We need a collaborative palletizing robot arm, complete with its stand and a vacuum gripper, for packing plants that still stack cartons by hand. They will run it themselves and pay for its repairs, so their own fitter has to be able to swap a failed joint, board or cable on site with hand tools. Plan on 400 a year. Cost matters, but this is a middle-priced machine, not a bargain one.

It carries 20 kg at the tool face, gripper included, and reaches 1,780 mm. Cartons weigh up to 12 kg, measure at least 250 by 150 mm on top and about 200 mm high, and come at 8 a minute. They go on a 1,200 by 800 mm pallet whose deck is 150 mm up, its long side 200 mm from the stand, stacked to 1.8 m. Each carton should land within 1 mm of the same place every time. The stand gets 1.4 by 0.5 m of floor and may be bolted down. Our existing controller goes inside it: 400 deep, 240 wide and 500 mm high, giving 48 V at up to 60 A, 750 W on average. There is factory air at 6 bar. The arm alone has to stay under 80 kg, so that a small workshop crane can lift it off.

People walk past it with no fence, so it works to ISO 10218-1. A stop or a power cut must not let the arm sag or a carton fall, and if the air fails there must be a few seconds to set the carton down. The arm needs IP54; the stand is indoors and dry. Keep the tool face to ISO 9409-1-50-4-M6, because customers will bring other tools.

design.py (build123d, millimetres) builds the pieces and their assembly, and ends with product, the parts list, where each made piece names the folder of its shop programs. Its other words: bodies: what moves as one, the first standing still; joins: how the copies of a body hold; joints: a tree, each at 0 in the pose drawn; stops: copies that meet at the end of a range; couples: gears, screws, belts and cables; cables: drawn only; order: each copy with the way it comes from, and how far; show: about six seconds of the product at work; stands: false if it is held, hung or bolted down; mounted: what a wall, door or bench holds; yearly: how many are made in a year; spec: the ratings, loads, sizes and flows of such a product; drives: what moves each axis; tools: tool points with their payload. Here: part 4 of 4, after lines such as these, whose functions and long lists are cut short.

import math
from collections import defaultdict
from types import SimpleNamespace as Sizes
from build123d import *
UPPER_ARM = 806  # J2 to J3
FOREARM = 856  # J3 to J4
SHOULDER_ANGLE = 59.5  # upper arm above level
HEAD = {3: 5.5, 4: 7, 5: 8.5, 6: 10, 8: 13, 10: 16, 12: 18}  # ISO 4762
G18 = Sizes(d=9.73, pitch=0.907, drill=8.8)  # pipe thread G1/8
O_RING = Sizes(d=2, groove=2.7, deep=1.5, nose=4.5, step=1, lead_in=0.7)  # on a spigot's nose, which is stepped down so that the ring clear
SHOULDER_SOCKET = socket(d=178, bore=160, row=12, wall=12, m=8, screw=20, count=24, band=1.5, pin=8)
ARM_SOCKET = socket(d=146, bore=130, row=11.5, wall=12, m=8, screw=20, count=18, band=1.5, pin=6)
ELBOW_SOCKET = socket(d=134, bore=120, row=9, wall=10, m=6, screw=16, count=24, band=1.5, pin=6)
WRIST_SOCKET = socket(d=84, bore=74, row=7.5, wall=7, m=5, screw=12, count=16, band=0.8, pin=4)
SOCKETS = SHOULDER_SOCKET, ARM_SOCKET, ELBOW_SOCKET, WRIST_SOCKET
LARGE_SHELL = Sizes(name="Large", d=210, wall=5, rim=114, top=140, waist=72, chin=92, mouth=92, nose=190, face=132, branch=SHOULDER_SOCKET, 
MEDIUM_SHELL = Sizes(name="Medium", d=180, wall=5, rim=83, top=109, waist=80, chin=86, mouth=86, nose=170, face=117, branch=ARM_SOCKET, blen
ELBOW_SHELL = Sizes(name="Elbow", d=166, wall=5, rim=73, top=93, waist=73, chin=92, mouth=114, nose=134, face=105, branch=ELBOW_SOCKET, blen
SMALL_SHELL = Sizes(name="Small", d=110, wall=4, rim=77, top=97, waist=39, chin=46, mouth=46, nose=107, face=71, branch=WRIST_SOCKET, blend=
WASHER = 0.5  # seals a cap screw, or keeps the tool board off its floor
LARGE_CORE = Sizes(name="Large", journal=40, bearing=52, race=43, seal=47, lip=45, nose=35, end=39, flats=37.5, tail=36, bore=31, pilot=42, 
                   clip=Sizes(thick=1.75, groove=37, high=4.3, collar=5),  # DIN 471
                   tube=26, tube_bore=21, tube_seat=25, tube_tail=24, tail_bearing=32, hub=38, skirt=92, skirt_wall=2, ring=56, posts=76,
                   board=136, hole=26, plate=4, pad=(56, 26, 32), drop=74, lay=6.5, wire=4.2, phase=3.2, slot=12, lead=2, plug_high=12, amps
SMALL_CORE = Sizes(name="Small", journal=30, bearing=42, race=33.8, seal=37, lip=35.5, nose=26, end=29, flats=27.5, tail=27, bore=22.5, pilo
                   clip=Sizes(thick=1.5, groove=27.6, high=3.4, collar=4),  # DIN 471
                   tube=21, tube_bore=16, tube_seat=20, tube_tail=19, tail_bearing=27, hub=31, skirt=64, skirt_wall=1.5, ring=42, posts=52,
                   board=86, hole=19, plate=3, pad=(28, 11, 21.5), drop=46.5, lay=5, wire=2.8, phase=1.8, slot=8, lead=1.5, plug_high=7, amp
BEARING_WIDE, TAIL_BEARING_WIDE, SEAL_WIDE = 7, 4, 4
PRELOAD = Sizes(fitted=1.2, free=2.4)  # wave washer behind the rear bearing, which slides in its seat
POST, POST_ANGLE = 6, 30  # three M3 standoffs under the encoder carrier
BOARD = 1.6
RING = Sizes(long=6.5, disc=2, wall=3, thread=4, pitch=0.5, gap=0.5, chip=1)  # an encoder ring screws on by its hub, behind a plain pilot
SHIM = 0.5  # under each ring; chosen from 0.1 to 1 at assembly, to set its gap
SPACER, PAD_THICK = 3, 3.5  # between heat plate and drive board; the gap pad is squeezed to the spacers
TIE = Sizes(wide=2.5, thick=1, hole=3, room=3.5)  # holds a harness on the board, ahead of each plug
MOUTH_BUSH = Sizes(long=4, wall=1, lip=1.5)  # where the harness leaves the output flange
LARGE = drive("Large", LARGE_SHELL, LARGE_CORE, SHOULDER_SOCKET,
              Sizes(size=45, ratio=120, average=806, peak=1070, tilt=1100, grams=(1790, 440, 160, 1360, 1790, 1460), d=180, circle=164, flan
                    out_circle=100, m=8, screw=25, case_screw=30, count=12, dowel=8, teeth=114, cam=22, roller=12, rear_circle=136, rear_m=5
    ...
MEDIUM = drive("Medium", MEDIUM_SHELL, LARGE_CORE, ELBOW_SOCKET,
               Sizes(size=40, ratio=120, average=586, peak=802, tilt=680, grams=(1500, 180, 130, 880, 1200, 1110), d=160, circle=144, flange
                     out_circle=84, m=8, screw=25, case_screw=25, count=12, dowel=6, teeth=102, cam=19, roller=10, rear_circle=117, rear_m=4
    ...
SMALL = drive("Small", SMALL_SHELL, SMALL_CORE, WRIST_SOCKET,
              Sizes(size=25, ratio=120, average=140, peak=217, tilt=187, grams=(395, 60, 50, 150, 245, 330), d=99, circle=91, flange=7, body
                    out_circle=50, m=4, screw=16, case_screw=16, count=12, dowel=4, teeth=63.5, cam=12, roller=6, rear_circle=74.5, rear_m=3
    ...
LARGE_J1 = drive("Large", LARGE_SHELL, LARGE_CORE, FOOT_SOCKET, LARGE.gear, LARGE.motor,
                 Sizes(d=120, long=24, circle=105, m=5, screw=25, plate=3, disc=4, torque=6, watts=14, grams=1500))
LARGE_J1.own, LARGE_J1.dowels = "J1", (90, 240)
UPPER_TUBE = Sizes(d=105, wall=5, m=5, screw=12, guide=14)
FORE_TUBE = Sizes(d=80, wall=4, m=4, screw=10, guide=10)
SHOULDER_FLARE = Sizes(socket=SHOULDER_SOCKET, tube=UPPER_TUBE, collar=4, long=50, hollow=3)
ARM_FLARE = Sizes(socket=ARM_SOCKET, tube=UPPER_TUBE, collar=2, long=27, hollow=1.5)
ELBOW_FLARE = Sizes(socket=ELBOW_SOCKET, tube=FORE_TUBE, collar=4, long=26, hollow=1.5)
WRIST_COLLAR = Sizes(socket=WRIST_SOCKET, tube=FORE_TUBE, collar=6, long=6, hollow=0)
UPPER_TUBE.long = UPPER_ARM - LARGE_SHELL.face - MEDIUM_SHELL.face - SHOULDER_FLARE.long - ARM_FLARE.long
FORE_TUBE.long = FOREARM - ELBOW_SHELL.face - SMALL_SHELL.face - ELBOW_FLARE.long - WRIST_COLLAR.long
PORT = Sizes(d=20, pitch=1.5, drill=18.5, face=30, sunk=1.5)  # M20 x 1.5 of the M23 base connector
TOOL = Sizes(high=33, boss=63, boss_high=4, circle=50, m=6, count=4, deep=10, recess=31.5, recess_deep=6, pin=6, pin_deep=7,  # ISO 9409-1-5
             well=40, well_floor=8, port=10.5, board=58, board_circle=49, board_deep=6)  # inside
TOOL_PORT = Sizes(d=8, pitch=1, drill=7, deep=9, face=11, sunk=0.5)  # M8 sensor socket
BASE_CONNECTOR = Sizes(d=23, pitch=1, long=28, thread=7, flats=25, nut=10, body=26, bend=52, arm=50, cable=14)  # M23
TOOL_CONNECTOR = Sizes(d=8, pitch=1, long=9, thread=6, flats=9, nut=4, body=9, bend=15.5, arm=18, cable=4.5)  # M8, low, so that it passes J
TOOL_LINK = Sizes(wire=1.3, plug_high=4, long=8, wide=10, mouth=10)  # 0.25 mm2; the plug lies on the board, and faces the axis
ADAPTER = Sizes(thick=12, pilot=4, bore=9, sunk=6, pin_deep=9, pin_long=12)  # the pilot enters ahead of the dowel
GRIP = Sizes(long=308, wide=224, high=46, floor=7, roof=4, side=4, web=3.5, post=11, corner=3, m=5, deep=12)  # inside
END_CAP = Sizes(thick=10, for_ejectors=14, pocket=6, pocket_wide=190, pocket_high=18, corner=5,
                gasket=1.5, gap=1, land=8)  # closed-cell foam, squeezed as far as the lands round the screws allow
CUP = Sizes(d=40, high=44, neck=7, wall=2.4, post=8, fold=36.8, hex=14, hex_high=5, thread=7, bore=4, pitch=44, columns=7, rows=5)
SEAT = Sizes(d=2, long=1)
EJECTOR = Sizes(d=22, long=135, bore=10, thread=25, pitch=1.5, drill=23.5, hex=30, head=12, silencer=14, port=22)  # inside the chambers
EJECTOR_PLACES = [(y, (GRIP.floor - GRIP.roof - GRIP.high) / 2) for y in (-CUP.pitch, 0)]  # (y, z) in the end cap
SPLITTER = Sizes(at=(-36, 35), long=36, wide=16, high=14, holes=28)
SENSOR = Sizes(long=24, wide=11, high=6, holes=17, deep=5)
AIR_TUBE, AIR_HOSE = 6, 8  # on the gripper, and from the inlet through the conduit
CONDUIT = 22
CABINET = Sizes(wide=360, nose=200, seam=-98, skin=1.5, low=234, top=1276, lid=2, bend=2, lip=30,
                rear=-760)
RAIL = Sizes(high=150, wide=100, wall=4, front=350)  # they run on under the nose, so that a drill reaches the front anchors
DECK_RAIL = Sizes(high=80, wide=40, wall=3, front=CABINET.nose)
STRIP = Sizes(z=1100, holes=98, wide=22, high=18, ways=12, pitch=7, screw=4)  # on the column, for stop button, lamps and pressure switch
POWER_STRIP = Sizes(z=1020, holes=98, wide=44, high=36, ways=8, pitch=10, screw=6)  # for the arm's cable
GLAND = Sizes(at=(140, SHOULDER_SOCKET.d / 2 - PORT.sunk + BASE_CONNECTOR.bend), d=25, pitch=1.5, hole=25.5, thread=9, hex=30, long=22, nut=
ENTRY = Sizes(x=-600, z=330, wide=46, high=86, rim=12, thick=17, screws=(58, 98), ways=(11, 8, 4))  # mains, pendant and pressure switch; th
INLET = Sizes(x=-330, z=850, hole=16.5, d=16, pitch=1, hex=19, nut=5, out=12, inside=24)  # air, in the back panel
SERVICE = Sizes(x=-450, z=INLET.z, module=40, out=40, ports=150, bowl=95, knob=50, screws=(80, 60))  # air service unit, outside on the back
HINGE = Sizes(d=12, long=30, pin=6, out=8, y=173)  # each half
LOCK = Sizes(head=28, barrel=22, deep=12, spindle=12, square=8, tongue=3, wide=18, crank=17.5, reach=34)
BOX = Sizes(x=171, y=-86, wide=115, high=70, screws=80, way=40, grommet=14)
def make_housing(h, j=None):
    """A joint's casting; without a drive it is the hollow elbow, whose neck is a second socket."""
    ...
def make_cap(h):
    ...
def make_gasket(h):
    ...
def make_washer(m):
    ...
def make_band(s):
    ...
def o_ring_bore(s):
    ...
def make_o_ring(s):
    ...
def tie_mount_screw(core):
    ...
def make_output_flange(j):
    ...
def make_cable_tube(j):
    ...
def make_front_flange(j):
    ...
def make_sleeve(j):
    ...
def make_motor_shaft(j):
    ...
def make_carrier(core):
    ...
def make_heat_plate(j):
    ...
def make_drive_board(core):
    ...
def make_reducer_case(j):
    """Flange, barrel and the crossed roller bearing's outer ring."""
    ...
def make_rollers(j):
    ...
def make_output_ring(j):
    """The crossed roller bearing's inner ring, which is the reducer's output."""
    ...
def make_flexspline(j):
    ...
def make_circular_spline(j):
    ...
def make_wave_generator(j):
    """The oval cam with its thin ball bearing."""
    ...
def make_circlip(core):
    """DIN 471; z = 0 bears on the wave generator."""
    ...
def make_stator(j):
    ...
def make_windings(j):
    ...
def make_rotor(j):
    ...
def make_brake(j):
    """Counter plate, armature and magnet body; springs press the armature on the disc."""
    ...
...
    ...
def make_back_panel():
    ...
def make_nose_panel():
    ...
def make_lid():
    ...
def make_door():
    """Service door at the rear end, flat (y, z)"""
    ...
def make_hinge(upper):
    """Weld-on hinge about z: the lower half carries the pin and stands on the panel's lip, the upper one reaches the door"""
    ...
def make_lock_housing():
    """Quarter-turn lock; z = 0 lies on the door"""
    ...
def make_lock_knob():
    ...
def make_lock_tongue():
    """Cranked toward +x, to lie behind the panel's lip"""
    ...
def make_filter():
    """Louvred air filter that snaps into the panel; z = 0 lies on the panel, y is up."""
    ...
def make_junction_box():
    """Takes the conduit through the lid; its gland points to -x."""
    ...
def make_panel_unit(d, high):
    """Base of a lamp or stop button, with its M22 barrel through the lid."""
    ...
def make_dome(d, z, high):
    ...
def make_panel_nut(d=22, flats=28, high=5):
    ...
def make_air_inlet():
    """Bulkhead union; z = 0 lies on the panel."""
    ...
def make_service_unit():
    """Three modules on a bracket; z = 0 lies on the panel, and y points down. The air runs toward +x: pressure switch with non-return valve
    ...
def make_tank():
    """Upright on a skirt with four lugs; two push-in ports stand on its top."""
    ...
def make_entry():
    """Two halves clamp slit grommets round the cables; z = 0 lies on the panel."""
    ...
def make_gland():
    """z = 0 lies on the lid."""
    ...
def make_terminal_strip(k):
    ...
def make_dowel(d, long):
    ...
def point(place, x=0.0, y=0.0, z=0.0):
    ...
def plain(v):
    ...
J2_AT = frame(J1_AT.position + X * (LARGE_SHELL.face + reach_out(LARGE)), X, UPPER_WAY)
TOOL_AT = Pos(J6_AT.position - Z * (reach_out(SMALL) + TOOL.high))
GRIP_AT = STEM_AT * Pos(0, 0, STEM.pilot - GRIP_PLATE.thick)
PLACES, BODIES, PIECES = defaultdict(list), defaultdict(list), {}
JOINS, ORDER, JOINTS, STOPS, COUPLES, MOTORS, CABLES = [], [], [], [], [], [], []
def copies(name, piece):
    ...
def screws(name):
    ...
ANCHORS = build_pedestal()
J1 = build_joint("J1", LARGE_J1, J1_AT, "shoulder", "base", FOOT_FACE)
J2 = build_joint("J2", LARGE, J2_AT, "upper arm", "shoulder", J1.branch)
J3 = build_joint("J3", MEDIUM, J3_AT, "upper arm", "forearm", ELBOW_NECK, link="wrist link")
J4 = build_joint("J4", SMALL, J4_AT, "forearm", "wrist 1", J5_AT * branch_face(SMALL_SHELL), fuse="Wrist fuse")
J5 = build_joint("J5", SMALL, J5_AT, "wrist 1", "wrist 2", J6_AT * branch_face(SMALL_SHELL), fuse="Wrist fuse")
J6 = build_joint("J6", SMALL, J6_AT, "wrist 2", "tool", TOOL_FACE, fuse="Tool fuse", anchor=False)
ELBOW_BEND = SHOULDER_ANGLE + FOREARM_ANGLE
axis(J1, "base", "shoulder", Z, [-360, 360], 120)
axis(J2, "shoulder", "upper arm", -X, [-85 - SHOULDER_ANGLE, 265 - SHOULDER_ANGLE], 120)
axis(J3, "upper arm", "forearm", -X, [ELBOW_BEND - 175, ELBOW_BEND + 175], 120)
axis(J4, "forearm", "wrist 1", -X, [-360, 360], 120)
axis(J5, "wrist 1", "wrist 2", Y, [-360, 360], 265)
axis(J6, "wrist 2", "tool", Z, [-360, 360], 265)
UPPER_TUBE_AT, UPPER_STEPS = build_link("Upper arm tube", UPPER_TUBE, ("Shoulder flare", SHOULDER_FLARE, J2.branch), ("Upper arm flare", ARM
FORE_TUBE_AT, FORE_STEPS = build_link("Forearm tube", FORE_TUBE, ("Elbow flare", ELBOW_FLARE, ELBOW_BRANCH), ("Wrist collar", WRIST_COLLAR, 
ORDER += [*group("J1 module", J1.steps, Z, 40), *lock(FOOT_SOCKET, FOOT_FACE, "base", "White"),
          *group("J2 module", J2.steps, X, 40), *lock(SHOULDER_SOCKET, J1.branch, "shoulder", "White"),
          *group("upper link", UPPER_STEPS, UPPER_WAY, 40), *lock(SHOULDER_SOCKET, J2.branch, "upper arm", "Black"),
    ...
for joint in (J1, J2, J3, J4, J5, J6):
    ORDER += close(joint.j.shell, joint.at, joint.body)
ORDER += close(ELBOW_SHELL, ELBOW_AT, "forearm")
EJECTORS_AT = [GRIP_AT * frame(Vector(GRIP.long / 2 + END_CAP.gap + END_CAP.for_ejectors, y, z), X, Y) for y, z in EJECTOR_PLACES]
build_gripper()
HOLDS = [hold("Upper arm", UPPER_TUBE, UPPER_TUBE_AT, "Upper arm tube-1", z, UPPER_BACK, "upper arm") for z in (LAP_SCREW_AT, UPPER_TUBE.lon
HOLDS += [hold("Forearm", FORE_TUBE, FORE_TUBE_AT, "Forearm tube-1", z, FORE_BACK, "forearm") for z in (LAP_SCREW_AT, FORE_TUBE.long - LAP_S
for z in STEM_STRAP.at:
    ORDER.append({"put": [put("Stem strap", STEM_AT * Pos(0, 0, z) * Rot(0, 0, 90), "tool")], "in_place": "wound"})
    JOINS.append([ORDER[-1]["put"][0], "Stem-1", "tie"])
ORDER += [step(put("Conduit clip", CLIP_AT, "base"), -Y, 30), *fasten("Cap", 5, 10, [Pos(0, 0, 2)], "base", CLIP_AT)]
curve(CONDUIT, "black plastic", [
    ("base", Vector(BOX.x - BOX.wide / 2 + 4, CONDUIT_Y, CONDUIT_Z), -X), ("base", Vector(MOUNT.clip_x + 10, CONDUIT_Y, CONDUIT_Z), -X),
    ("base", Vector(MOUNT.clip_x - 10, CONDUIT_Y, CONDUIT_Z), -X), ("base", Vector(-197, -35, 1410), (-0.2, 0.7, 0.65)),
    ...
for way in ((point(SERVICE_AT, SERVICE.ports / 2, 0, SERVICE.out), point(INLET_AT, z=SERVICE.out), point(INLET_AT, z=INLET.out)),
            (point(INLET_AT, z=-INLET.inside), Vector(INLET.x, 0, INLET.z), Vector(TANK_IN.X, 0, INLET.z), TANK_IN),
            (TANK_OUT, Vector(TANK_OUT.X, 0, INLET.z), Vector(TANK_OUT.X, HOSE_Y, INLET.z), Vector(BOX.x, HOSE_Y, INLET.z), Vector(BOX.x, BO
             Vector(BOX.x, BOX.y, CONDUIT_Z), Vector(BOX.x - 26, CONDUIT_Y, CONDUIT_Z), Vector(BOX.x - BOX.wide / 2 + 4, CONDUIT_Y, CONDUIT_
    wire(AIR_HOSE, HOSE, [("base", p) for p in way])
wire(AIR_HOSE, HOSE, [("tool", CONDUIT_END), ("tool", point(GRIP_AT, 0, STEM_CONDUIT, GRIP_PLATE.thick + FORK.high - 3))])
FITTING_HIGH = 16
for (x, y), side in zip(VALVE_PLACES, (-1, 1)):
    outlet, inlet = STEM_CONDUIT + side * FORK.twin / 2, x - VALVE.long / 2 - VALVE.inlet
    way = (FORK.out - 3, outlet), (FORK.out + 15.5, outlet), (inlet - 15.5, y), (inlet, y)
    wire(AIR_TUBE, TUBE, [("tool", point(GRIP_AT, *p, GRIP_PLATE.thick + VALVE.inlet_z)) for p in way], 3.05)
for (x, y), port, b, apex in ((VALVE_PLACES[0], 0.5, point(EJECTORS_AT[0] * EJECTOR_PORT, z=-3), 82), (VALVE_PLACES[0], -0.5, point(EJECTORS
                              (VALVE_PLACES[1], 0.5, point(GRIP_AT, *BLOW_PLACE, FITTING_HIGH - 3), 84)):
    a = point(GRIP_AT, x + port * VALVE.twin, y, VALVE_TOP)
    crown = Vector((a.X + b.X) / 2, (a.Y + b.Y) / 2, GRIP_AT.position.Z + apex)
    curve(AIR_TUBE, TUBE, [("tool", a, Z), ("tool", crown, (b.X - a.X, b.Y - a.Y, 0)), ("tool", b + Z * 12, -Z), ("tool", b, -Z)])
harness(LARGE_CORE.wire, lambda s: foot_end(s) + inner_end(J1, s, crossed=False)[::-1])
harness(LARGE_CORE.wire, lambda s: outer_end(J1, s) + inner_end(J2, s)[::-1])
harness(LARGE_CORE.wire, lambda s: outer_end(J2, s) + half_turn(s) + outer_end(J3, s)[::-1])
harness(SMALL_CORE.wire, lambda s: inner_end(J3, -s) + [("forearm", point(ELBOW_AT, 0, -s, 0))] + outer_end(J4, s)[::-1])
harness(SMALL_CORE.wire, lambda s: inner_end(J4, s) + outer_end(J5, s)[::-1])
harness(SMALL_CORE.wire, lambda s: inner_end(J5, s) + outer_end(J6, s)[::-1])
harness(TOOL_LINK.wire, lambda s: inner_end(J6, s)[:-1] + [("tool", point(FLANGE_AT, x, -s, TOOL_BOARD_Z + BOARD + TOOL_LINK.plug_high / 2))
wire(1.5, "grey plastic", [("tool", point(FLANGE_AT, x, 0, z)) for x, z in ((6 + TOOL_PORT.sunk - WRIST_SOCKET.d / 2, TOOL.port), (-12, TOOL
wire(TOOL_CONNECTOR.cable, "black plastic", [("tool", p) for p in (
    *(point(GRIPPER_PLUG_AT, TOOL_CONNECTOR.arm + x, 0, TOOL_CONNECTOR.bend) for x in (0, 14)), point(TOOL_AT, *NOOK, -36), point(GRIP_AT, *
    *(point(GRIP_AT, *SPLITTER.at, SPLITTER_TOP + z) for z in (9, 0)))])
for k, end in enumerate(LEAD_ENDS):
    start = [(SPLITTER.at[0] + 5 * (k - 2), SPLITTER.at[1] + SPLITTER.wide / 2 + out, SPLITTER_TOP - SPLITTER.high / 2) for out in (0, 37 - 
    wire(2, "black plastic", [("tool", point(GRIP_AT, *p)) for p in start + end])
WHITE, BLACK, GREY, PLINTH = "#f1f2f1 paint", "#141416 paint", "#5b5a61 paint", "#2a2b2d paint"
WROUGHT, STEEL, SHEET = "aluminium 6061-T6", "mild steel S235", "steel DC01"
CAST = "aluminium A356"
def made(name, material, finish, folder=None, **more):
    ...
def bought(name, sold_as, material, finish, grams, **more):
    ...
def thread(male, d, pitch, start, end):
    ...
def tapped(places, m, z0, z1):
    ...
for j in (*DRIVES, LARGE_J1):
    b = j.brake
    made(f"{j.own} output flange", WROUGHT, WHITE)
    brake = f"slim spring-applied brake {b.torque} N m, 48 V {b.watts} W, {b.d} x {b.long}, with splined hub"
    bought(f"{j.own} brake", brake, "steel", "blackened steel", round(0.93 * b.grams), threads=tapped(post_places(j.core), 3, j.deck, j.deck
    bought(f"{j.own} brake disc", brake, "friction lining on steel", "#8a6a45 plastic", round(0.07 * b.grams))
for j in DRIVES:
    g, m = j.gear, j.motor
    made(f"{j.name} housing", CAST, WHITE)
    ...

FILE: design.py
for c, scale_ in ((LARGE_CORE, 1), (SMALL_CORE, 0.72)):
    bearing = f"thin section bearing {c.journal} x {c.bearing} x {BEARING_WIDE}, radial, sealed"
    bought(f"{c.name} bearing inner ring", bearing, "bearing steel", "bright steel", round(10 * scale_))
    bought(f"{c.name} bearing outer ring", bearing, "bearing steel", "bright steel", round(24 * scale_))
    bought(f"{c.name} shaft seal", f"shaft seal {c.journal} x {c.seal} x {SEAL_WIDE}", "rubber FKM", "#5a3a28 rubber", round(4 * scale_))
    bought(f"{c.name} inner seal", f"shaft seal {c.nose} x {c.pilot} x {SEAL_WIDE}", "rubber FKM", "#5a3a28 rubber", round(4 * scale_))
    bought(f"{c.name} wave washer", f"wave washer for a {c.bearing} mm bearing, {PRELOAD.free} free, {PRELOAD.fitted} fitted", "spring steel", "blackened steel", round(1.5 * scale_, 1))
    bought(f"{c.name} circlip", f"external circlip DIN 471 {c.end} x {c.clip.thick}", "spring steel", "blackened steel", round(6 * scale_ ** 2, 1), flexible=True)
    tail = f"thin section ball bearing {c.tube_seat} x {c.tail_bearing} x {TAIL_BEARING_WIDE}, radial, shielded"
    bought(f"{c.name} tail bearing inner ring", tail, "bearing steel", "bright steel", round(2.4 * scale_, 1))
    bought(f"{c.name} tail bearing outer ring", tail, "bearing steel", "bright steel", round(4.8 * scale_, 1))
    made(f"{c.name} encoder carrier", WROUGHT, "aluminium")
    bought(f"{c.name} gap pad", f"thermal gap pad {c.pad[0]} x {c.pad[1]} x {PAD_THICK}, 3 W/m K, self-adhesive", "silicone rubber", "#7d9fc4 rubber", round(3e-3 * c.pad[0] * c.pad[1] * PAD_THICK, 1))
    bought(f"{c.name} board bush", f"open grommet for a {c.hole} mm hole, {BOARD} mm wall", "silicone rubber", "black rubber", round(0.6 * scale_, 1))
    bought(f"{c.name} harness tie", f"cable tie {TIE.wide} mm, with saddle", "PA6", "black plastic", round(0.4 * scale_, 1), flexible=True)
    bought(f"{c.name} mouth bush", f"cable bush for a {c.tube_bore + 2 * MOUTH_BUSH.wall} mm hole", "PA6", "black plastic", round(0.9 * scale_, 1))
    bought(f"{c.name} tie mount", f"right-angle cable tie mount for an M3 screw, reach {tie_mount_screw(c)[0]:g} mm", "PA6", "#eee8d8 plastic", round(0.7 * scale_, 1))
    for kind, reads, bore in (("motor", "17 bit", c.tail), ("output", "20 bit, multi-turn, keeps its count without power", c.tube_tail)):
        encoder = f"magnetic ring encoder {c.ring} on a hub M{bore} x {RING.pitch}, absolute {reads}, 5 V with 3.3 V signals"
        bought(f"{c.name} {kind} encoder ring", encoder + ", ring", "steel with a magnetised rim", "blackened steel", round(38 * scale_ ** 2),
               threads=[thread(False, bore, RING.pitch, (0, 0, RING.long), (0, 0, RING.long - RING.thread))])
        bought(f"{c.name} {kind} encoder shim", f"shim ring DIN 988 {bore} x {bore + 5} x {SHIM}", "spring steel", "bright steel", round(bore / 28, 1))
        bought(f"{c.name} {kind} encoder reader", encoder + ", reader", "FR4", "#1c3f8a plastic", round(18 * scale_))
    made(f"{c.name} drive board", "FR4", "green")
    bought(f"{c.name} link plug", f"keyed header and plug, 2 power poles {c.amps} A and 3 signal poles", "PA6", "#e8b420 plastic", round(9 * scale_))
    bought(f"{c.name} motor plug", f"keyed header and plug, 3 poles {c.amps} A", "PA6", "#e8b420 plastic", round(9 * scale_))
    bought(f"{c.name} signal plug", "keyed header and plug, 6 poles 2 A, 1.25 mm pitch", "PA6", "#eee8d8 plastic", 0.6)
for h in (LARGE_SHELL, MEDIUM_SHELL, ELBOW_SHELL, SMALL_SHELL):
    made(f"{h.name} cap", "PC-ABS", "#f1f2f1 plastic")
    made(f"{h.name} cap gasket", "foam", "#b9bcbd rubber")  # closed-cell EPDM
    bought(f"Washer M{h.m}", f"nylon sealing washer M{h.m}, {HEAD[h.m]} x {WASHER}", "PA6", "#eee8d8 plastic", 0.01 * (h.m - 2))
for colour, shade, sockets in (("White", "#eceeed", (SHOULDER_SOCKET, ELBOW_SOCKET, WRIST_SOCKET)), ("Black", "#141416", (SHOULDER_SOCKET, ARM_SOCKET, ELBOW_SOCKET))):
    for s in sockets:
        made(f"{colour} band {s.d}", "rubber EPDM", f"{shade} rubber", f"band_{s.d}")
for s in SOCKETS:
    PIECES[f"O-ring {o_ring_bore(s)}x{O_RING.d}"] = {"bought": f"ORING {o_ring_bore(s)}x{O_RING.d}", "material": "rubber NBR", "finish": "black rubber"}
for name in ("Upper arm guide", "Forearm guide"):
    made(name, "foam", "#3a3a3c rubber")
for name, material, finish in (
        ("Elbow housing", CAST, WHITE), ("Foot", WROUGHT, WHITE), ("Shoulder flare", WROUGHT, BLACK), ("Upper arm flare", WROUGHT, BLACK), ("Elbow flare", WROUGHT, BLACK),
        ("Wrist collar", WROUGHT, "aluminium"), ("Upper arm tube", WROUGHT, GREY), ("Forearm tube", WROUGHT, GREY), ("Tool flange", WROUGHT, "aluminium"), ("Tool board", "FR4", "green"),
        ("Tool adapter", WROUGHT, "aluminium"), ("Stem", WROUGHT, "aluminium"), ("Gripper plate", WROUGHT, "aluminium"), ("Gripper body", "aluminium 6063-T6", "aluminium"),
        *[(f"{end} cap", WROUGHT, BLACK) for end in ("End", "Ejector")], *[(f"{end} gasket", "foam", "black rubber") for end in ("End", "Ejector")], ("Mounting plate", STEEL, "zinc steel"),
        *[(name, STEEL, PLINTH) for name in ("Plinth rail", "Plinth cross member", "Deck rail", "Deck cross member", "Anchor plate", "Deck", "Column", "Column cap")],
        *[(name, SHEET, "#e4e8ec paint") for name in ("Nose panel", "Front panel", "Back panel", "Lid", "Door")]):
    made(name, material, finish)
AIR_THREAD = [thread(True, G18.d, G18.pitch, (0, 0, 0), (0, 0, -5.5))]
CUP_SOLD = "bellows suction cup 40 mm, 2.5 folds, silicone, 42 N, on a G1/8 male fitting with a screen and a ball valve that shuts at 15 l/min and lets 0.7 l/min by"
bought("Cup fitting", CUP_SOLD, "brass", "#1f4fb8 plastic", 12.3, threads=[thread(True, G18.d, G18.pitch, (0, 0, 0), (0, 0, CUP.thread))])
bought("Suction cup", CUP_SOLD, "silicone rubber", "#1f56c8 rubber", 9.9)
bought("Ejector", "three-stage vacuum ejector cartridge with filter, non-return flaps and silencer, M25 x 1.5, 6 mm tube, 6 bar, 105 l/min of air, "
       "draws 360 l/min free, 55 at 0.4 bar and 30 at 0.6 bar, 75 % vacuum", "PA6", "black plastic", 70, threads=[thread(True, EJECTOR.thread, EJECTOR.pitch, (0, 0, 0), (0, 0, -8))])
bought("Blow-off fitting", "push-in fitting G1/8, 6 mm tube, 10 bar", "brass", "nickel", 12, threads=AIR_THREAD)
bought("Vacuum switch", "vacuum switch G1/8, 24 V, PNP", "brass", "black plastic", 22, threads=AIR_THREAD)
bought("Vacuum valve", "pneumatic solenoid valve 2/2, two coils of 24 V 1.5 W, stays as last switched, 400 l/min, push-in ports 6 mm, twin outlet", "aluminium", "#8f9498 paint", 70)
bought("Blow-off valve", "pneumatic solenoid valve 2/2, 24 V 1.5 W, closed at rest, 250 l/min, push-in ports 6 mm", "aluminium", "#8f9498 paint", 66)
bought("Y-piece", f"push-in branch elbow, {AIR_HOSE} mm to twice {AIR_TUBE} mm, with lug, 10 bar", "PA6", "black plastic", 9)
bought("Carton sensor", "flat optical sensor with background suppression, range 60 mm, 24 V 15 mA, PNP", "ABS", "black plastic", 5)
bought("Splitter", "potted splitter, 24 V, 2 outputs, and 3 inputs joined by AND, IP67", "PA6", "black plastic", 16)
bought("Air service unit", f"air service unit on a bracket: pressure switch 24 V, non-return valve, filter-regulator 6 bar, lockable shut-off and dump valve, 600 l/min, push-in ports {AIR_HOSE} mm",
       "aluminium", "#8f9498 paint", 780, threads=tapped(square(*SERVICE.screws), 5, 0, 8))
bought("Air reservoir", f"air reservoir 10 l, 11 bar, with safety valve, drain and two push-in ports {AIR_HOSE} mm", "aluminium", "aluminium", 2800)
INLET_SOLD = f"push-in bulkhead union for {AIR_HOSE} mm tube, M{INLET.d} x {INLET.pitch}, 10 bar"
bought("Air inlet", INLET_SOLD, "brass", "nickel", 38, threads=[thread(True, INLET.d, INLET.pitch, (0, 0, 0), (0, 0, -INLET.inside))])
bought("Inlet nut", f"lock nut M{INLET.d} x {INLET.pitch}", "brass", "nickel", 5, threads=[thread(False, INLET.d, INLET.pitch, (0, 0, 0), (0, 0, -INLET.nut))])
bought("Standoff", "male-female hexagon standoff M3 x 6 + 5, 5.5 across flats, brass", "brass", "brass", 1.3,
       threads=[thread(True, 3, 0.5, (0, 0, -0.75), (0, 0, -5)), thread(False, 3, 0.5, (0, 0, POST), (0, 0, POST - 5))])
bought("Spacer", f"spacer sleeve 3.2 x 6 x {SPACER}", "aluminium", "aluminium", 0.2)
bought("Wrist fuse", "surface-mount fuse 2410, 20 A, 72 V DC", "ceramic", "#eee8d8 plastic", 0.1)
bought("Tool fuse", "surface-mount fuse 2410, 2 A, 125 V DC", "ceramic", "#eee8d8 plastic", 0.1)
bought("Gland", f"cable gland M{GLAND.d} x {GLAND.pitch} for {BASE_CONNECTOR.cable} mm cable, IP68", "PA6", "black plastic", 18, threads=[thread(True, GLAND.d, GLAND.pitch, (0, 0, 0), (0, 0, -GLAND.thread))])
bought("Gland nut", f"lock nut M{GLAND.d} x {GLAND.pitch}", "PA6", "black plastic", 2, threads=[thread(False, GLAND.d, GLAND.pitch, (0, 0, 0), (0, 0, -GLAND.nut))])
bought("Cable entry", f"split cable entry frame for a {ENTRY.wide} x {ENTRY.high} cut-out, with three slit grommets that grip, and brass inserts", "PA6", "black plastic", 110,
       threads=tapped(square(*ENTRY.screws), 5, 0, 10))
for name, half in (("Hinge post", "lower half with pin"), ("Hinge eye", "upper half")):
    bought(name, f"weld-on lift-off hinge {HINGE.d} x {2 * HINGE.long}, {half}", "mild steel S235", "#e4e8ec paint", 32)
LOCK_SOLD = "quarter-turn cabinet lock M22 with wing knob and detent"
bought("Lock housing", LOCK_SOLD, "zinc", "black paint", 34, threads=[thread(True, LOCK.barrel, 1, (0, 0, 0), (0, 0, -LOCK.deep))])
bought("Lock knob", LOCK_SOLD, "zinc", "black paint", 48, threads=tapped([(0, 0)], 6, -LOCK.deep - LOCK.tongue, 10 - LOCK.deep - LOCK.tongue))
bought("Lock tongue", f"cranked tongue for a quarter-turn lock, {LOCK.square} mm square", "steel", "zinc steel", 21)
bought("Tool plug", "keyed side-entry header and plug, 4 poles 3 A, 2 mm pitch, for 0.25 mm2", "PA6", "#eee8d8 plastic", 0.8)
bought("Tool harness tie", f"cable tie {TIE.wide} mm, with saddle", "PA6", "black plastic", 0.2, flexible=True)
for names, sold, grams, port, k in ((("Tool socket", "Gripper plug"), "M8, 5 poles, IP67", (6, 8), TOOL_PORT, TOOL_CONNECTOR),
                                    (("Base connector", "Base plug"), "M23 hybrid, 4 poles of 30 A, earth and 4 signal poles, IP67", (90, 170), PORT, BASE_CONNECTOR)):
    nut = k.d, k.pitch, (0, 0, k.long), (0, 0, k.long - k.nut)
    bought(names[0], f"panel connector {sold}", "brass", "nickel", grams[0], threads=[thread(True, port.d, port.pitch, (0, 0, 0), (0, 0, -k.thread)), thread(True, *nut)])
    bought(names[1], f"angled cable plug {sold}", "brass", "nickel", grams[1], threads=[thread(False, *nut)])
for name, t in (("Upper arm", UPPER_TUBE), ("Forearm", FORE_TUBE)):
    bought(f"{name} strap", f"worm-drive clip {t.d} mm", "stainless steel 304", "stainless steel", round(0.5 * t.d), flexible=True)
    bought(f"{name} holder", f"strap-on conduit holder {CONDUIT} mm, saddle {t.d} mm", "PA6", "black plastic", 16)
bought("Stem strap", "hook-and-loop strap 30 mm", "fabric", "black fabric", 5, flexible=True)
bought("Conduit clip", "P-clip 22 x 15, steel", "steel", "zinc steel", 18)
bought("Junction box", f"junction box {BOX.wide} x {BOX.wide} x {BOX.high} with conduit gland and brass inserts, IP65", "ABS", "#17151a plastic", 310, threads=tapped(square(BOX.screws), 5, 0, 8))
bought("Hose grommet", f"grommet for a {BOX.grommet} mm hole, {CABINET.lid} mm wall, {AIR_HOSE} mm hose", "rubber EPDM", "black rubber", 1)
bought("Air filter", "louvred cabinet air filter, snap-in, 125 mm cut-out", "ABS", "#c4c7c8 plastic", 190)
bought("Terminal strip", f"terminal strip, {STRIP.ways} ways, 6 A", "PA6", "#d8d2c0 plastic", 65)
bought("Power terminals", f"terminal strip, {POWER_STRIP.ways} ways, 60 A, its earth way bonded to its foot", "PA6", "#d8d2c0 plastic", 170)
bought("Panel nut", "panel nut M22 x 1", "PA6", "black plastic", 2, threads=[thread(False, 22, 1, (0, 0, 0), (0, 0, -5))])
for name, unit, base, head in (("Lamp", "dome signal lamp 50 mm, 24 V 1 W", "#1d2a22 plastic", "#f4f6f0 plastic"),
                               ("Stop button", "emergency stop, shrouded, 2 NC contacts, 24 V", "#e6dc3c plastic", "#c0281e plastic")):
    bought(f"{name} base", unit, "PC", base, 40, threads=[thread(True, 22, 1, (0, 0, 0), (0, 0, -14))])
    bought(f"{name} head", unit, "PC", head, 12)
PIECES["Tool dowel"] = {"bought": f"ISO2338 {TOOL.pin}x{ADAPTER.pin_long}"}


# ================================================================ the work: one carton from the conveyor to the pallet
def pose(turn, out, z, spin, seconds, tilt=0):
    """Joint angles that put J4 so far out from J1 and so high, with the gripper level."""
    up = z - J2_AT.position.Z
    span = math.hypot(out, up)
    upper = math.degrees(math.atan2(up, out) + math.acos((UPPER_ARM ** 2 + span ** 2 - FOREARM ** 2) / (2 * UPPER_ARM * span)))
    bend = 180 - math.degrees(math.acos((UPPER_ARM ** 2 + FOREARM ** 2 - span ** 2) / (2 * UPPER_ARM * FOREARM)))
    j2, j3 = round(upper - SHOULDER_ANGLE, 1), round(ELBOW_BEND - bend, 1)
    return {"move": {"J1": turn, "J2": j2, "J3": j3, "J4": round(-j2 - j3, 1), "J5": tilt, "J6": spin}, "seconds": seconds}


SHOW = [pose(85, 1050, 1650, 180, 1.3), pose(85, 1050, 1330, 180, 0.7), pose(85, 1050, 1750, 180, 0.7), pose(30, 1200, 1800, 0, 0.9, tilt=20),
        pose(-10, 1150, 1450, -180, 0.9), pose(-10, 1150, 1000, -180, 0.8), {"move": dict.fromkeys(("J1", "J2", "J3", "J4", "J5", "J6"), 0), "seconds": 1.2}]


if __name__ == "__main__":
    assembly = Compound(children=[
        *copies("Plinth rail", make_rail(RAIL)),  # Plinth rail
        *copies("Plinth cross member", make_box_tube(RAIL.wide, RAIL.high, RAIL.wall, cross_long(RAIL))),  # Plinth cross member
        *copies("Deck rail", make_rail(DECK_RAIL)),  # Deck rail
        *copies("Deck cross member", make_box_tube(DECK_RAIL.wide, DECK_RAIL.high, DECK_RAIL.wall, cross_long(DECK_RAIL))),  # Deck cross member
        *copies("Anchor plate", make_anchor()),  # Anchor plate
        *copies("Deck", make_deck()),  # Deck
        *copies("Column", make_column()),  # Column
        *copies("Column cap", make_cap_plate()),  # Column cap
        *copies("Terminal strip", make_terminal_strip(STRIP)),  # Terminal strip
        *copies("Power terminals", make_terminal_strip(POWER_STRIP)),  # Power terminals
        *copies("Air reservoir", make_tank()),  # Air reservoir
        *copies("Nose panel", make_nose_panel()),  # Nose panel
        *copies("Front panel", make_front_panel()),  # Front panel
        *copies("Back panel", make_back_panel()),  # Back panel
        *copies("Lid", make_lid()),  # Lid
        *copies("Hose grommet", make_grommet(BOX.grommet, CABINET.lid, AIR_HOSE, 2)),  # Hose grommet
        *copies("Junction box", make_junction_box()),  # Junction box
        *copies("Air inlet", make_air_inlet()),  # Air inlet

        *copies("Inlet nut", make_panel_nut(INLET.d, INLET.hex, INLET.nut)),  # Inlet nut
        *copies("Air service unit", make_service_unit()),  # Air service unit
        *copies("Cable entry", make_entry()),  # Cable entry
        *copies("Gland", make_gland()),  # Gland
        *copies("Gland nut", make_panel_nut(GLAND.d, GLAND.hex, GLAND.nut)),  # Gland nut
        *copies("Lamp base", make_panel_unit(50, 14)),  # Lamp base
        *copies("Lamp head", make_dome(48, 14, 26)),  # Lamp head
        *copies("Panel nut", make_panel_nut()),  # Panel nut
        *copies("Stop button base", make_panel_unit(60, 24)),  # Stop button base
        *copies("Stop button head", make_dome(30, 24, 10)),  # Stop button head
        *copies("Door", make_door()),  # Door
        *copies("Hinge post", make_hinge(upper=False)),  # Hinge post
        *copies("Hinge eye", make_hinge(upper=True)),  # Hinge eye
        *copies("Lock housing", make_lock_housing()),  # Lock housing
        *copies("Lock knob", make_lock_knob()),  # Lock knob
        *copies("Lock tongue", make_lock_tongue()),  # Lock tongue
        *copies("Air filter", make_filter()),  # Air filter
        *copies("Mounting plate", make_mounting_plate()),  # Mounting plate
        *copies("Foot", make_foot()),  # Foot
        *copies("Base connector", make_round_socket(PORT, BASE_CONNECTOR)),  # Base connector
        *copies("Base plug", make_angled_plug(BASE_CONNECTOR)),  # Base plug
        *copies("Large housing", make_housing(LARGE_SHELL, LARGE)),  # Large housing
        *copies("Large motor shaft", make_motor_shaft(LARGE)),  # Large motor shaft
        *copies("Large rotor", make_rotor(LARGE)),  # Large rotor
        *copies("Large wave washer", make_flat_ring(LARGE_CORE.bearing - 5, LARGE_CORE.bearing - 0.4, PRELOAD.fitted)),  # Large wave washer
        *copies("Large circlip", make_circlip(LARGE_CORE)),  # Large circlip
        *copies("Large bearing inner ring", make_inner_ring(LARGE_CORE)),  # Large bearing inner ring
        *copies("Large bearing outer ring", make_outer_ring(LARGE_CORE)),  # Large bearing outer ring
        *copies("Large motor sleeve", make_sleeve(LARGE)),  # Large motor sleeve
        *copies("Large stator", make_stator(LARGE)),  # Large stator
        *copies("Large windings", make_windings(LARGE)),  # Large windings
        *copies("Large front flange", make_front_flange(LARGE)),  # Large front flange
        *copies("Large shaft seal", make_lip_seal(LARGE_CORE.journal, LARGE_CORE.seal)),  # Large shaft seal
        *copies("Large inner seal", make_lip_seal(LARGE_CORE.nose, LARGE_CORE.pilot)),  # Large inner seal
        *copies("Large reducer case", make_reducer_case(LARGE)),  # Large reducer case
        *copies("Large circular spline", make_circular_spline(LARGE)),  # Large circular spline
        *copies("Large crossed rollers", make_rollers(LARGE)),  # Large crossed rollers
        *copies("Large output ring", make_output_ring(LARGE)),  # Large output ring
        *copies("Large flexspline", make_flexspline(LARGE)),  # Large flexspline
        *copies("Large wave generator", make_wave_generator(LARGE)),  # Large wave generator
        *copies("Large brake disc", make_brake_disc(LARGE)),  # Large brake disc
        *copies("Large brake", make_brake(LARGE)),  # Large brake
        *copies("Large output flange", make_output_flange(LARGE)),  # Large output flange
        *copies("J1 brake disc", make_brake_disc(LARGE_J1)),  # J1 brake disc
        *copies("J1 brake", make_brake(LARGE_J1)),  # J1 brake
        *copies("J1 output flange", make_output_flange(LARGE_J1)),  # J1 output flange
        *copies("Large cable tube", make_cable_tube(LARGE)),  # Large cable tube
        *copies("Large output seal", make_lip_seal(LARGE.gear.track, LARGE.seal_seat, LARGE.gear.seal)),  # Large output seal
        *copies("Large heat plate", make_heat_plate(LARGE)),  # Large heat plate
        *copies("Dowel 8x16", make_dowel(8, 16)),  # Dowel 8x16
        *copies("Large mouth bush", make_mouth_bush(LARGE_CORE)),  # Large mouth bush
        *copies("Large tie mount", make_tie_mount(LARGE_CORE)),  # Large tie mount
        *copies("Large mount tie", make_mount_tie(LARGE_CORE, LARGE_CORE.wire)),  # Large mount tie
        *copies("Large motor encoder shim", make_flat_ring(LARGE_CORE.tail + 0.05, LARGE_CORE.tail + 5, SHIM)),  # Large motor encoder shim
        *copies("Large motor encoder ring", make_encoder_ring(LARGE_CORE, LARGE_CORE.tail, 1)),  # Large motor encoder ring
        *copies("Standoff", make_standoff()),  # Standoff
        *copies("Large motor encoder reader", make_encoder_reader(LARGE_CORE, -1)),  # Large motor encoder reader
        *copies("Large output encoder shim", make_flat_ring(LARGE_CORE.tube_tail + 0.05, LARGE_CORE.tube_tail + 5, SHIM)),  # Large output encoder shim
        *copies("Large output encoder ring", make_encoder_ring(LARGE_CORE, LARGE_CORE.tube_tail, -1)),  # Large output encoder ring
        *copies("Large output encoder reader", make_encoder_reader(LARGE_CORE, 1)),  # Large output encoder reader
        *copies("Large encoder carrier", make_carrier(LARGE_CORE)),  # Large encoder carrier
        *copies("Large tail bearing inner ring", make_tail_bearing(LARGE_CORE, inner=True)),  # Large tail bearing inner ring
        *copies("Large tail bearing outer ring", make_tail_bearing(LARGE_CORE, inner=False)),  # Large tail bearing outer ring
        *copies("Large gap pad", make_gap_pad(LARGE_CORE)),  # Large gap pad
        *copies("Large drive board", make_drive_board(LARGE_CORE)),  # Large drive board
        *copies("Large board bush", make_grommet(LARGE_CORE.hole, BOARD, LARGE_CORE.hole - 2)),  # Large board bush
        *copies("Large harness tie", make_tie(LARGE_CORE)),  # Large harness tie
        *copies("Spacer", make_flat_ring(3.2, 6, SPACER)),  # Spacer
        *copies("Large link plug", make_plug(LARGE_CORE, "link")),  # Large link plug
        *copies("Large motor plug", make_plug(LARGE_CORE, "motor")),  # Large motor plug
        *copies("Large signal plug", make_plug(LARGE_CORE, "signal")),  # Large signal plug
        *copies("Medium housing", make_housing(MEDIUM_SHELL, MEDIUM)),  # Medium housing
        *copies("Medium motor shaft", make_motor_shaft(MEDIUM)),  # Medium motor shaft
        *copies("Medium rotor", make_rotor(MEDIUM)),  # Medium rotor
        *copies("Medium motor sleeve", make_sleeve(MEDIUM)),  # Medium motor sleeve
        *copies("Medium stator", make_stator(MEDIUM)),  # Medium stator
        *copies("Medium windings", make_windings(MEDIUM)),  # Medium windings
        *copies("Medium front flange", make_front_flange(MEDIUM)),  # Medium front flange
        *copies("Medium reducer case", make_reducer_case(MEDIUM)),  # Medium reducer case
        *copies("Medium circular spline", make_circular_spline(MEDIUM)),  # Medium circular spline
        *copies("Medium crossed rollers", make_rollers(MEDIUM)),  # Medium crossed rollers
        *copies("Medium output ring", make_output_ring(MEDIUM)),  # Medium output ring
        *copies("Medium flexspline", make_flexspline(MEDIUM)),  # Medium flexspline
        *copies("Medium wave generator", make_wave_generator(MEDIUM)),  # Medium wave generator
        *copies("Medium brake disc", make_brake_disc(MEDIUM)),  # Medium brake disc
        *copies("Medium brake", make_brake(MEDIUM)),  # Medium brake
        *copies("Medium output flange", make_output_flange(MEDIUM)),  # Medium output flange
        *copies("Medium cable tube", make_cable_tube(MEDIUM)),  # Medium cable tube
        *copies("Medium output seal", make_lip_seal(MEDIUM.gear.track, MEDIUM.seal_seat, MEDIUM.gear.seal)),  # Medium output seal
        *copies("Medium heat plate", make_heat_plate(MEDIUM)),  # Medium heat plate
        *copies("Dowel 6x12", make_dowel(6, 12)),  # Dowel 6x12
        *copies("Medium mount tie", make_mount_tie(LARGE_CORE, SMALL_CORE.wire)),  # Medium mount tie
        *copies("Small housing", make_housing(SMALL_SHELL, SMALL)),  # Small housing
        *copies("Small motor shaft", make_motor_shaft(SMALL)),  # Small motor shaft
        *copies("Small rotor", make_rotor(SMALL)),  # Small rotor
        *copies("Small wave washer", make_flat_ring(SMALL_CORE.bearing - 5, SMALL_CORE.bearing - 0.4, PRELOAD.fitted)),  # Small wave washer
        *copies("Small circlip", make_circlip(SMALL_CORE)),  # Small circlip
        *copies("Small bearing inner ring", make_inner_ring(SMALL_CORE)),  # Small bearing inner ring
        *copies("Small bearing outer ring", make_outer_ring(SMALL_CORE)),  # Small bearing outer ring
        *copies("Small motor sleeve", make_sleeve(SMALL)),  # Small motor sleeve
        *copies("Small stator", make_stator(SMALL)),  # Small stator
        *copies("Small windings", make_windings(SMALL)),  # Small windings
        *copies("Small front flange", make_front_flange(SMALL)),  # Small front flange
        *copies("Small shaft seal", make_lip_seal(SMALL_CORE.journal, SMALL_CORE.seal)),  # Small shaft seal
        *copies("Small inner seal", make_lip_seal(SMALL_CORE.nose, SMALL_CORE.pilot)),  # Small inner seal
        *copies("Small reducer case", make_reducer_case(SMALL)),  # Small reducer case
        *copies("Small circular spline", make_circular_spline(SMALL)),  # Small circular spline
        *copies("Small crossed rollers", make_rollers(SMALL)),  # Small crossed rollers
        *copies("Small output ring", make_output_ring(SMALL)),  # Small output ring
        *copies("Small flexspline", make_flexspline(SMALL)),  # Small flexspline
        *copies("Small wave generator", make_wave_generator(SMALL)),  # Small wave generator
        *copies("Small brake disc", make_brake_disc(SMALL)),  # Small brake disc
        *copies("Small brake", make_brake(SMALL)),  # Small brake
        *copies("Small output flange", make_output_flange(SMALL)),  # Small output flange
        *copies("Small cable tube", make_cable_tube(SMALL)),  # Small cable tube
        *copies("Small output seal", make_lip_seal(SMALL.gear.track, SMALL.seal_seat, SMALL.gear.seal)),  # Small output seal
        *copies("Small heat plate", make_heat_plate(SMALL)),  # Small heat plate
        *copies("Dowel 4x8", make_dowel(4, 8)),  # Dowel 4x8
        *copies("Small mouth bush", make_mouth_bush(SMALL_CORE)),  # Small mouth bush
        *copies("Small tie mount", make_tie_mount(SMALL_CORE)),  # Small tie mount
        *copies("Small mount tie", make_mount_tie(SMALL_CORE, SMALL_CORE.wire)),  # Small mount tie
        *copies("Small motor encoder shim", make_flat_ring(SMALL_CORE.tail + 0.05, SMALL_CORE.tail + 5, SHIM)),  # Small motor encoder shim
        *copies("Small motor encoder ring", make_encoder_ring(SMALL_CORE, SMALL_CORE.tail, 1)),  # Small motor encoder ring
        *copies("Small motor encoder reader", make_encoder_reader(SMALL_CORE, -1)),  # Small motor encoder reader
        *copies("Small output encoder shim", make_flat_ring(SMALL_CORE.tube_tail + 0.05, SMALL_CORE.tube_tail + 5, SHIM)),  # Small output encoder shim
        *copies("Small output encoder ring", make_encoder_ring(SMALL_CORE, SMALL_CORE.tube_tail, -1)),  # Small output encoder ring
        *copies("Small output encoder reader", make_encoder_reader(SMALL_CORE, 1)),  # Small output encoder reader
        *copies("Small encoder carrier", make_carrier(SMALL_CORE)),  # Small encoder carrier
        *copies("Small tail bearing inner ring", make_tail_bearing(SMALL_CORE, inner=True)),  # Small tail bearing inner ring
        *copies("Small tail bearing outer ring", make_tail_bearing(SMALL_CORE, inner=False)),  # Small tail bearing outer ring
        *copies("Small gap pad", make_gap_pad(SMALL_CORE)),  # Small gap pad
        *copies("Small drive board", make_drive_board(SMALL_CORE)),  # Small drive board
        *copies("Small board bush", make_grommet(SMALL_CORE.hole, BOARD, SMALL_CORE.hole - 2)),  # Small board bush
        *copies("Small harness tie", make_tie(SMALL_CORE)),  # Small harness tie
        *copies("Wrist fuse", make_fuse()),  # Wrist fuse
        *copies("Tool fuse", make_fuse()),  # Tool fuse
        *copies("Small link plug", make_plug(SMALL_CORE, "link")),  # Small link plug
        *copies("Small motor plug", make_plug(SMALL_CORE, "motor")),  # Small motor plug
        *copies("Small signal plug", make_plug(SMALL_CORE, "signal")),  # Small signal plug
        *copies("Upper arm tube", make_link_tube(UPPER_TUBE)),  # Upper arm tube
        *copies("Shoulder flare", make_fitting(SHOULDER_FLARE)),  # Shoulder flare
        *copies("Upper arm flare", make_fitting(ARM_FLARE)),  # Upper arm flare
        *copies("Forearm tube", make_link_tube(FORE_TUBE)),  # Forearm tube
        *copies("Elbow flare", make_fitting(ELBOW_FLARE)),  # Elbow flare
        *copies("Wrist collar", make_fitting(WRIST_COLLAR)),  # Wrist collar
        *copies("Upper arm guide", make_guide(UPPER_TUBE)),  # Upper arm guide
        *copies("Forearm guide", make_guide(FORE_TUBE)),  # Forearm guide
        *copies("O-ring 155x2", make_o_ring(SHOULDER_SOCKET)),  # O-ring 155x2
        *copies("O-ring 125x2", make_o_ring(ARM_SOCKET)),  # O-ring 125x2
        *copies("O-ring 115x2", make_o_ring(ELBOW_SOCKET)),  # O-ring 115x2
        *copies("O-ring 69x2", make_o_ring(WRIST_SOCKET)),  # O-ring 69x2
        *copies("White band 178", make_band(SHOULDER_SOCKET)),  # White band 178
        *copies("Black band 178", make_band(SHOULDER_SOCKET)),  # Black band 178
        *copies("Black band 146", make_band(ARM_SOCKET)),  # Black band 146
        *copies("Elbow housing", make_housing(ELBOW_SHELL)),  # Elbow housing
        *copies("White band 134", make_band(ELBOW_SOCKET)),  # White band 134
        *copies("Black band 134", make_band(ELBOW_SOCKET)),  # Black band 134
        *copies("White band 84", make_band(WRIST_SOCKET)),  # White band 84
        *copies("Tool flange", make_tool_flange()),  # Tool flange
        *copies("Tool board", make_tool_board()),  # Tool board
        *copies("Washer M3", make_washer(3)),  # Washer M3
        *copies("Tool plug", make_tool_plug()),  # Tool plug
        *copies("Tool harness tie", make_tie(TOOL_LINK)),  # Tool harness tie
        *copies("Tool socket", make_round_socket(TOOL_PORT, TOOL_CONNECTOR)),  # Tool socket
        *copies("Gripper plug", make_angled_plug(TOOL_CONNECTOR)),  # Gripper plug
        *copies("Large cap gasket", make_gasket(LARGE_SHELL)),  # Large cap gasket
        *copies("Large cap", make_cap(LARGE_SHELL)),  # Large cap
        *copies("Washer M4", make_washer(4)),  # Washer M4
        *copies("Medium cap gasket", make_gasket(MEDIUM_SHELL)),  # Medium cap gasket
        *copies("Medium cap", make_cap(MEDIUM_SHELL)),  # Medium cap
        *copies("Small cap gasket", make_gasket(SMALL_SHELL)),  # Small cap gasket
        *copies("Small cap", make_cap(SMALL_SHELL)),  # Small cap
        *copies("Elbow cap gasket", make_gasket(ELBOW_SHELL)),  # Elbow cap gasket
        *copies("Elbow cap", make_cap(ELBOW_SHELL)),  # Elbow cap
        *copies("Tool adapter", make_adapter()),  # Tool adapter
        *copies("Tool dowel", make_dowel(TOOL.pin, ADAPTER.pin_long)),  # Tool dowel
        *copies("Stem", make_stem()),  # Stem
        *copies("Gripper plate", make_grip_plate()),  # Gripper plate
        *copies("Gripper body", make_grip_body()),  # Gripper body
        *copies("End gasket", make_end_gasket()),  # End gasket
        *copies("End cap", make_end_cap(END_CAP.thick)),  # End cap
        *copies("Ejector gasket", make_end_gasket(EJECTOR_PLACES)),  # Ejector gasket
        *copies("Ejector cap", make_end_cap(END_CAP.for_ejectors, EJECTOR_PLACES)),  # Ejector cap
        *copies("Cup fitting", make_cup_fitting()),  # Cup fitting
        *copies("Suction cup", make_cup()),  # Suction cup
        *copies("Ejector", make_ejector()),  # Ejector
        *copies("Blow-off fitting", make_air_fitting(13.5, FITTING_HIGH)),  # Blow-off fitting
        *copies("Vacuum switch", make_air_fitting(15, FITTING_HIGH + 6, tube=False)),  # Vacuum switch
        *copies("Vacuum valve", make_valve(2)),  # Vacuum valve
        *copies("Blow-off valve", make_valve(1)),  # Blow-off valve
        *copies("Y-piece", make_fork()),  # Y-piece
        *copies("Splitter", make_block(SPLITTER)),  # Splitter
        *copies("Carton sensor", make_block(SENSOR)),  # Carton sensor
        *copies("Upper arm strap", make_tube_strap(UPPER_TUBE)),  # Upper arm strap
        *copies("Upper arm holder", make_holder(UPPER_TUBE)),  # Upper arm holder
        *copies("Forearm strap", make_tube_strap(FORE_TUBE)),  # Forearm strap
        *copies("Forearm holder", make_holder(FORE_TUBE)),  # Forearm holder
        *copies("Stem strap", make_stem_strap()),  # Stem strap
        *copies("Conduit clip", make_clip()),  # Conduit clip
        *screws("Button screw M3x6"),  # Button screw M3x6
        *screws("Button screw M3x10"),  # Button screw M3x10
        *screws("Button screw M4x12"),  # Button screw M4x12
        *screws("Button screw M5x12"),  # Button screw M5x12
        *screws("Cap screw M3x8"),  # Cap screw M3x8
        *screws("Cap screw M3x10"),  # Cap screw M3x10
        *screws("Cap screw M3x12"),  # Cap screw M3x12
        *screws("Cap screw M3x16"),  # Cap screw M3x16
        *screws("Cap screw M3x20"),  # Cap screw M3x20
        *screws("Cap screw M3x25"),  # Cap screw M3x25
        *screws("Cap screw M4x10"),  # Cap screw M4x10
        *screws("Cap screw M4x12"),  # Cap screw M4x12
        *screws("Cap screw M4x16"),  # Cap screw M4x16
        *screws("Cap screw M4x20"),  # Cap screw M4x20
        *screws("Cap screw M5x8"),  # Cap screw M5x8
        *screws("Cap screw M5x10"),  # Cap screw M5x10
        *screws("Cap screw M5x16"),  # Cap screw M5x16
        *screws("Cap screw M5x20"),  # Cap screw M5x20
        *screws("Cap screw M5x25"),  # Cap screw M5x25
        *screws("Cap screw M6x8"),  # Cap screw M6x8
        *screws("Cap screw M6x12"),  # Cap screw M6x12
        *screws("Cap screw M6x20"),  # Cap screw M6x20
        *screws("Cap screw M8x25"),  # Cap screw M8x25
        *screws("Cap screw M8x30"),  # Cap screw M8x30
        *screws("Cap screw M10x30"),  # Cap screw M10x30
        *screws("Cap screw M12x25"),  # Cap screw M12x25
        *screws("Countersunk screw M4x10"),  # Countersunk screw M4x10
        *screws("Countersunk screw M5x12"),  # Countersunk screw M5x12
        *screws("Countersunk screw M5x16"),  # Countersunk screw M5x16
        *screws("Countersunk screw M5x20"),  # Countersunk screw M5x20
        *screws("Countersunk screw M5x25"),  # Countersunk screw M5x25
        *screws("Countersunk screw M6x16"),  # Countersunk screw M6x16
        *screws("Countersunk screw M8x20"),  # Countersunk screw M8x20
    ])

product = {
    "name": "Collaborative palletizing robot arm, 20 kg, on its pedestal",
    "yearly": 400,
    "pieces": PIECES,
    "bodies": dict(BODIES),
    "joins": JOINS,
    "joints": JOINTS,
    "stops": STOPS,
    "couples": COUPLES,
    "drives": MOTORS,
    "tools": [{"on": "Tool flange-1", "at": plain(TOOL_AT.position), "payload_kg": 20}],

    # The controller, which is left out, stands on the deck; its mains lead and the pendant's cable come in by the split entry in the back panel. It holds the mains fuse,
    #   the 48 V supply with its 60 A fuse and its contactors, the safety relay, and the braking chopper (54 V), which lies on the arm's side of the contactors.
    #   It shares the 60 A out among the joints. The black cable runs from the power terminals through the lid's gland to the base plug, with 48 V on two 30 A contacts a pole,
    #   earth, the CAN pair and the enable line, and nothing else: the arm comes off its pedestal by this one plug.
    # 48 V motor bus, 16 A on average and 60 A at most: red and black wires from the base connector to the J1 board, and on from board to board through each
    #   cable tube. As far as J3 they are 6 mm2; behind the 20 A fuse of J3's board 2.5 mm2 on 30 A plugs; behind the 2 A fuse of J6's board 0.25 mm2.
    #   Its parts bear 80 V, and the motors give 65 V at top speed.
    # 48 V enable line, 1.4 A, fused 2 A: from the safety relay, with the CAN pair in the violet cable. It alone feeds the brakes, and it switches the gate drivers'
    #   supply, so that without it no bridge can drive and no brake stays open, whatever the firmware or the motor bus does.
    # 12 V 0.3 A, 5 V 0.45 A and twice 3.3 V 0.15 A: made on each drive board from the motor bus or the enable line, for its gate drivers, encoders and two processors.
    # Two channels watch speed, force and each joint's travel limits (ISO 10218-1, category 3). The second processor has its own regulator, crystal and CAN transceiver. It clocks the output encoder,
    #   as the first does the motor's; both read both, and the three currents, whose sum checks the amplifiers. They compare their values in safety frames (EN 50325-5).
    #   The second holds its own switches in the gate drivers' supply and under the brake switch, and reads them back; if either channel falls silent, the enable line drops.
    # Motors: each on the three half bridges of its own board, by the brown, grey and blue leads (peak 40 A in J1 and J2, 23 A in J3, 17 A in the wrists).
    #   The white lead brings the winding's thermistor to the board, which has another beside its bridges.
    # Brakes, 48 V and 0.3 A at most: each between the enable line and the two brake switches of its board, by the black two-core lead. A Zener diode drops the coil's current fast.
    # Motor and output encoders: on the two serial inputs of their board, by the grey leads. The output encoders count the turns.
    # 24 V 0.5 A: made on the tool board; from the tool socket by the gripper's plug and cable to the splitter, and by five black leads on. One output opens the vacuum valve;
    #   the other shuts it and opens the blow-off valve. The input is live only while the vacuum switch and both carton sensors are.
    # 24 V 0.5 A from the controller, at the terminal strip: the two lamps, both channels of the stop button and the pressure switch, each by its grey cable.
    #   Stop category 1: the drives ramp down, J1 with 720 N m at most, and after 0.5 s at most the safety relay drops the enable line and the contactors. The vacuum valve stays as it was,
    #   so that a carton stays held, and an idle gripper takes no air.
    # To free a person, the controller's battery feeds the enable line alone while its release key is held; the pendant then opens one brake at a time.
    # Air, 6 bar and 210 l/min: through the service unit and the reservoir, by the blue hose in the conduit to the Y-piece and the valves, and on to the ejectors and the
    #   blow-off fitting. If the supply fails, the pressure switch has the carton set down, for which the reservoir gives 6 s. The shut-off valve empties the reservoir too.
    "cables": CABLES,
    "order": ORDER,
    "show": SHOW,
    "stands": False,
    "mounted": ANCHORS,
    # IP54 holds for the arm, and not for the cabinet; the watts are the controller's average
    "spec": {"grams": 265000, "volts": 48, "watts": 750, "ip": 54, "mates": [["Tool flange-1", "PCD 50"]],
             "flows": [{"of": "air", "bar": -0.6, "in": plain(point(GRIP_AT, z=-GRIP.high - CUP.hex_high)), "out": plain(point(EJECTORS_AT[0], z=10 - EJECTOR.long)), "bore": SEAT.d}]},
}
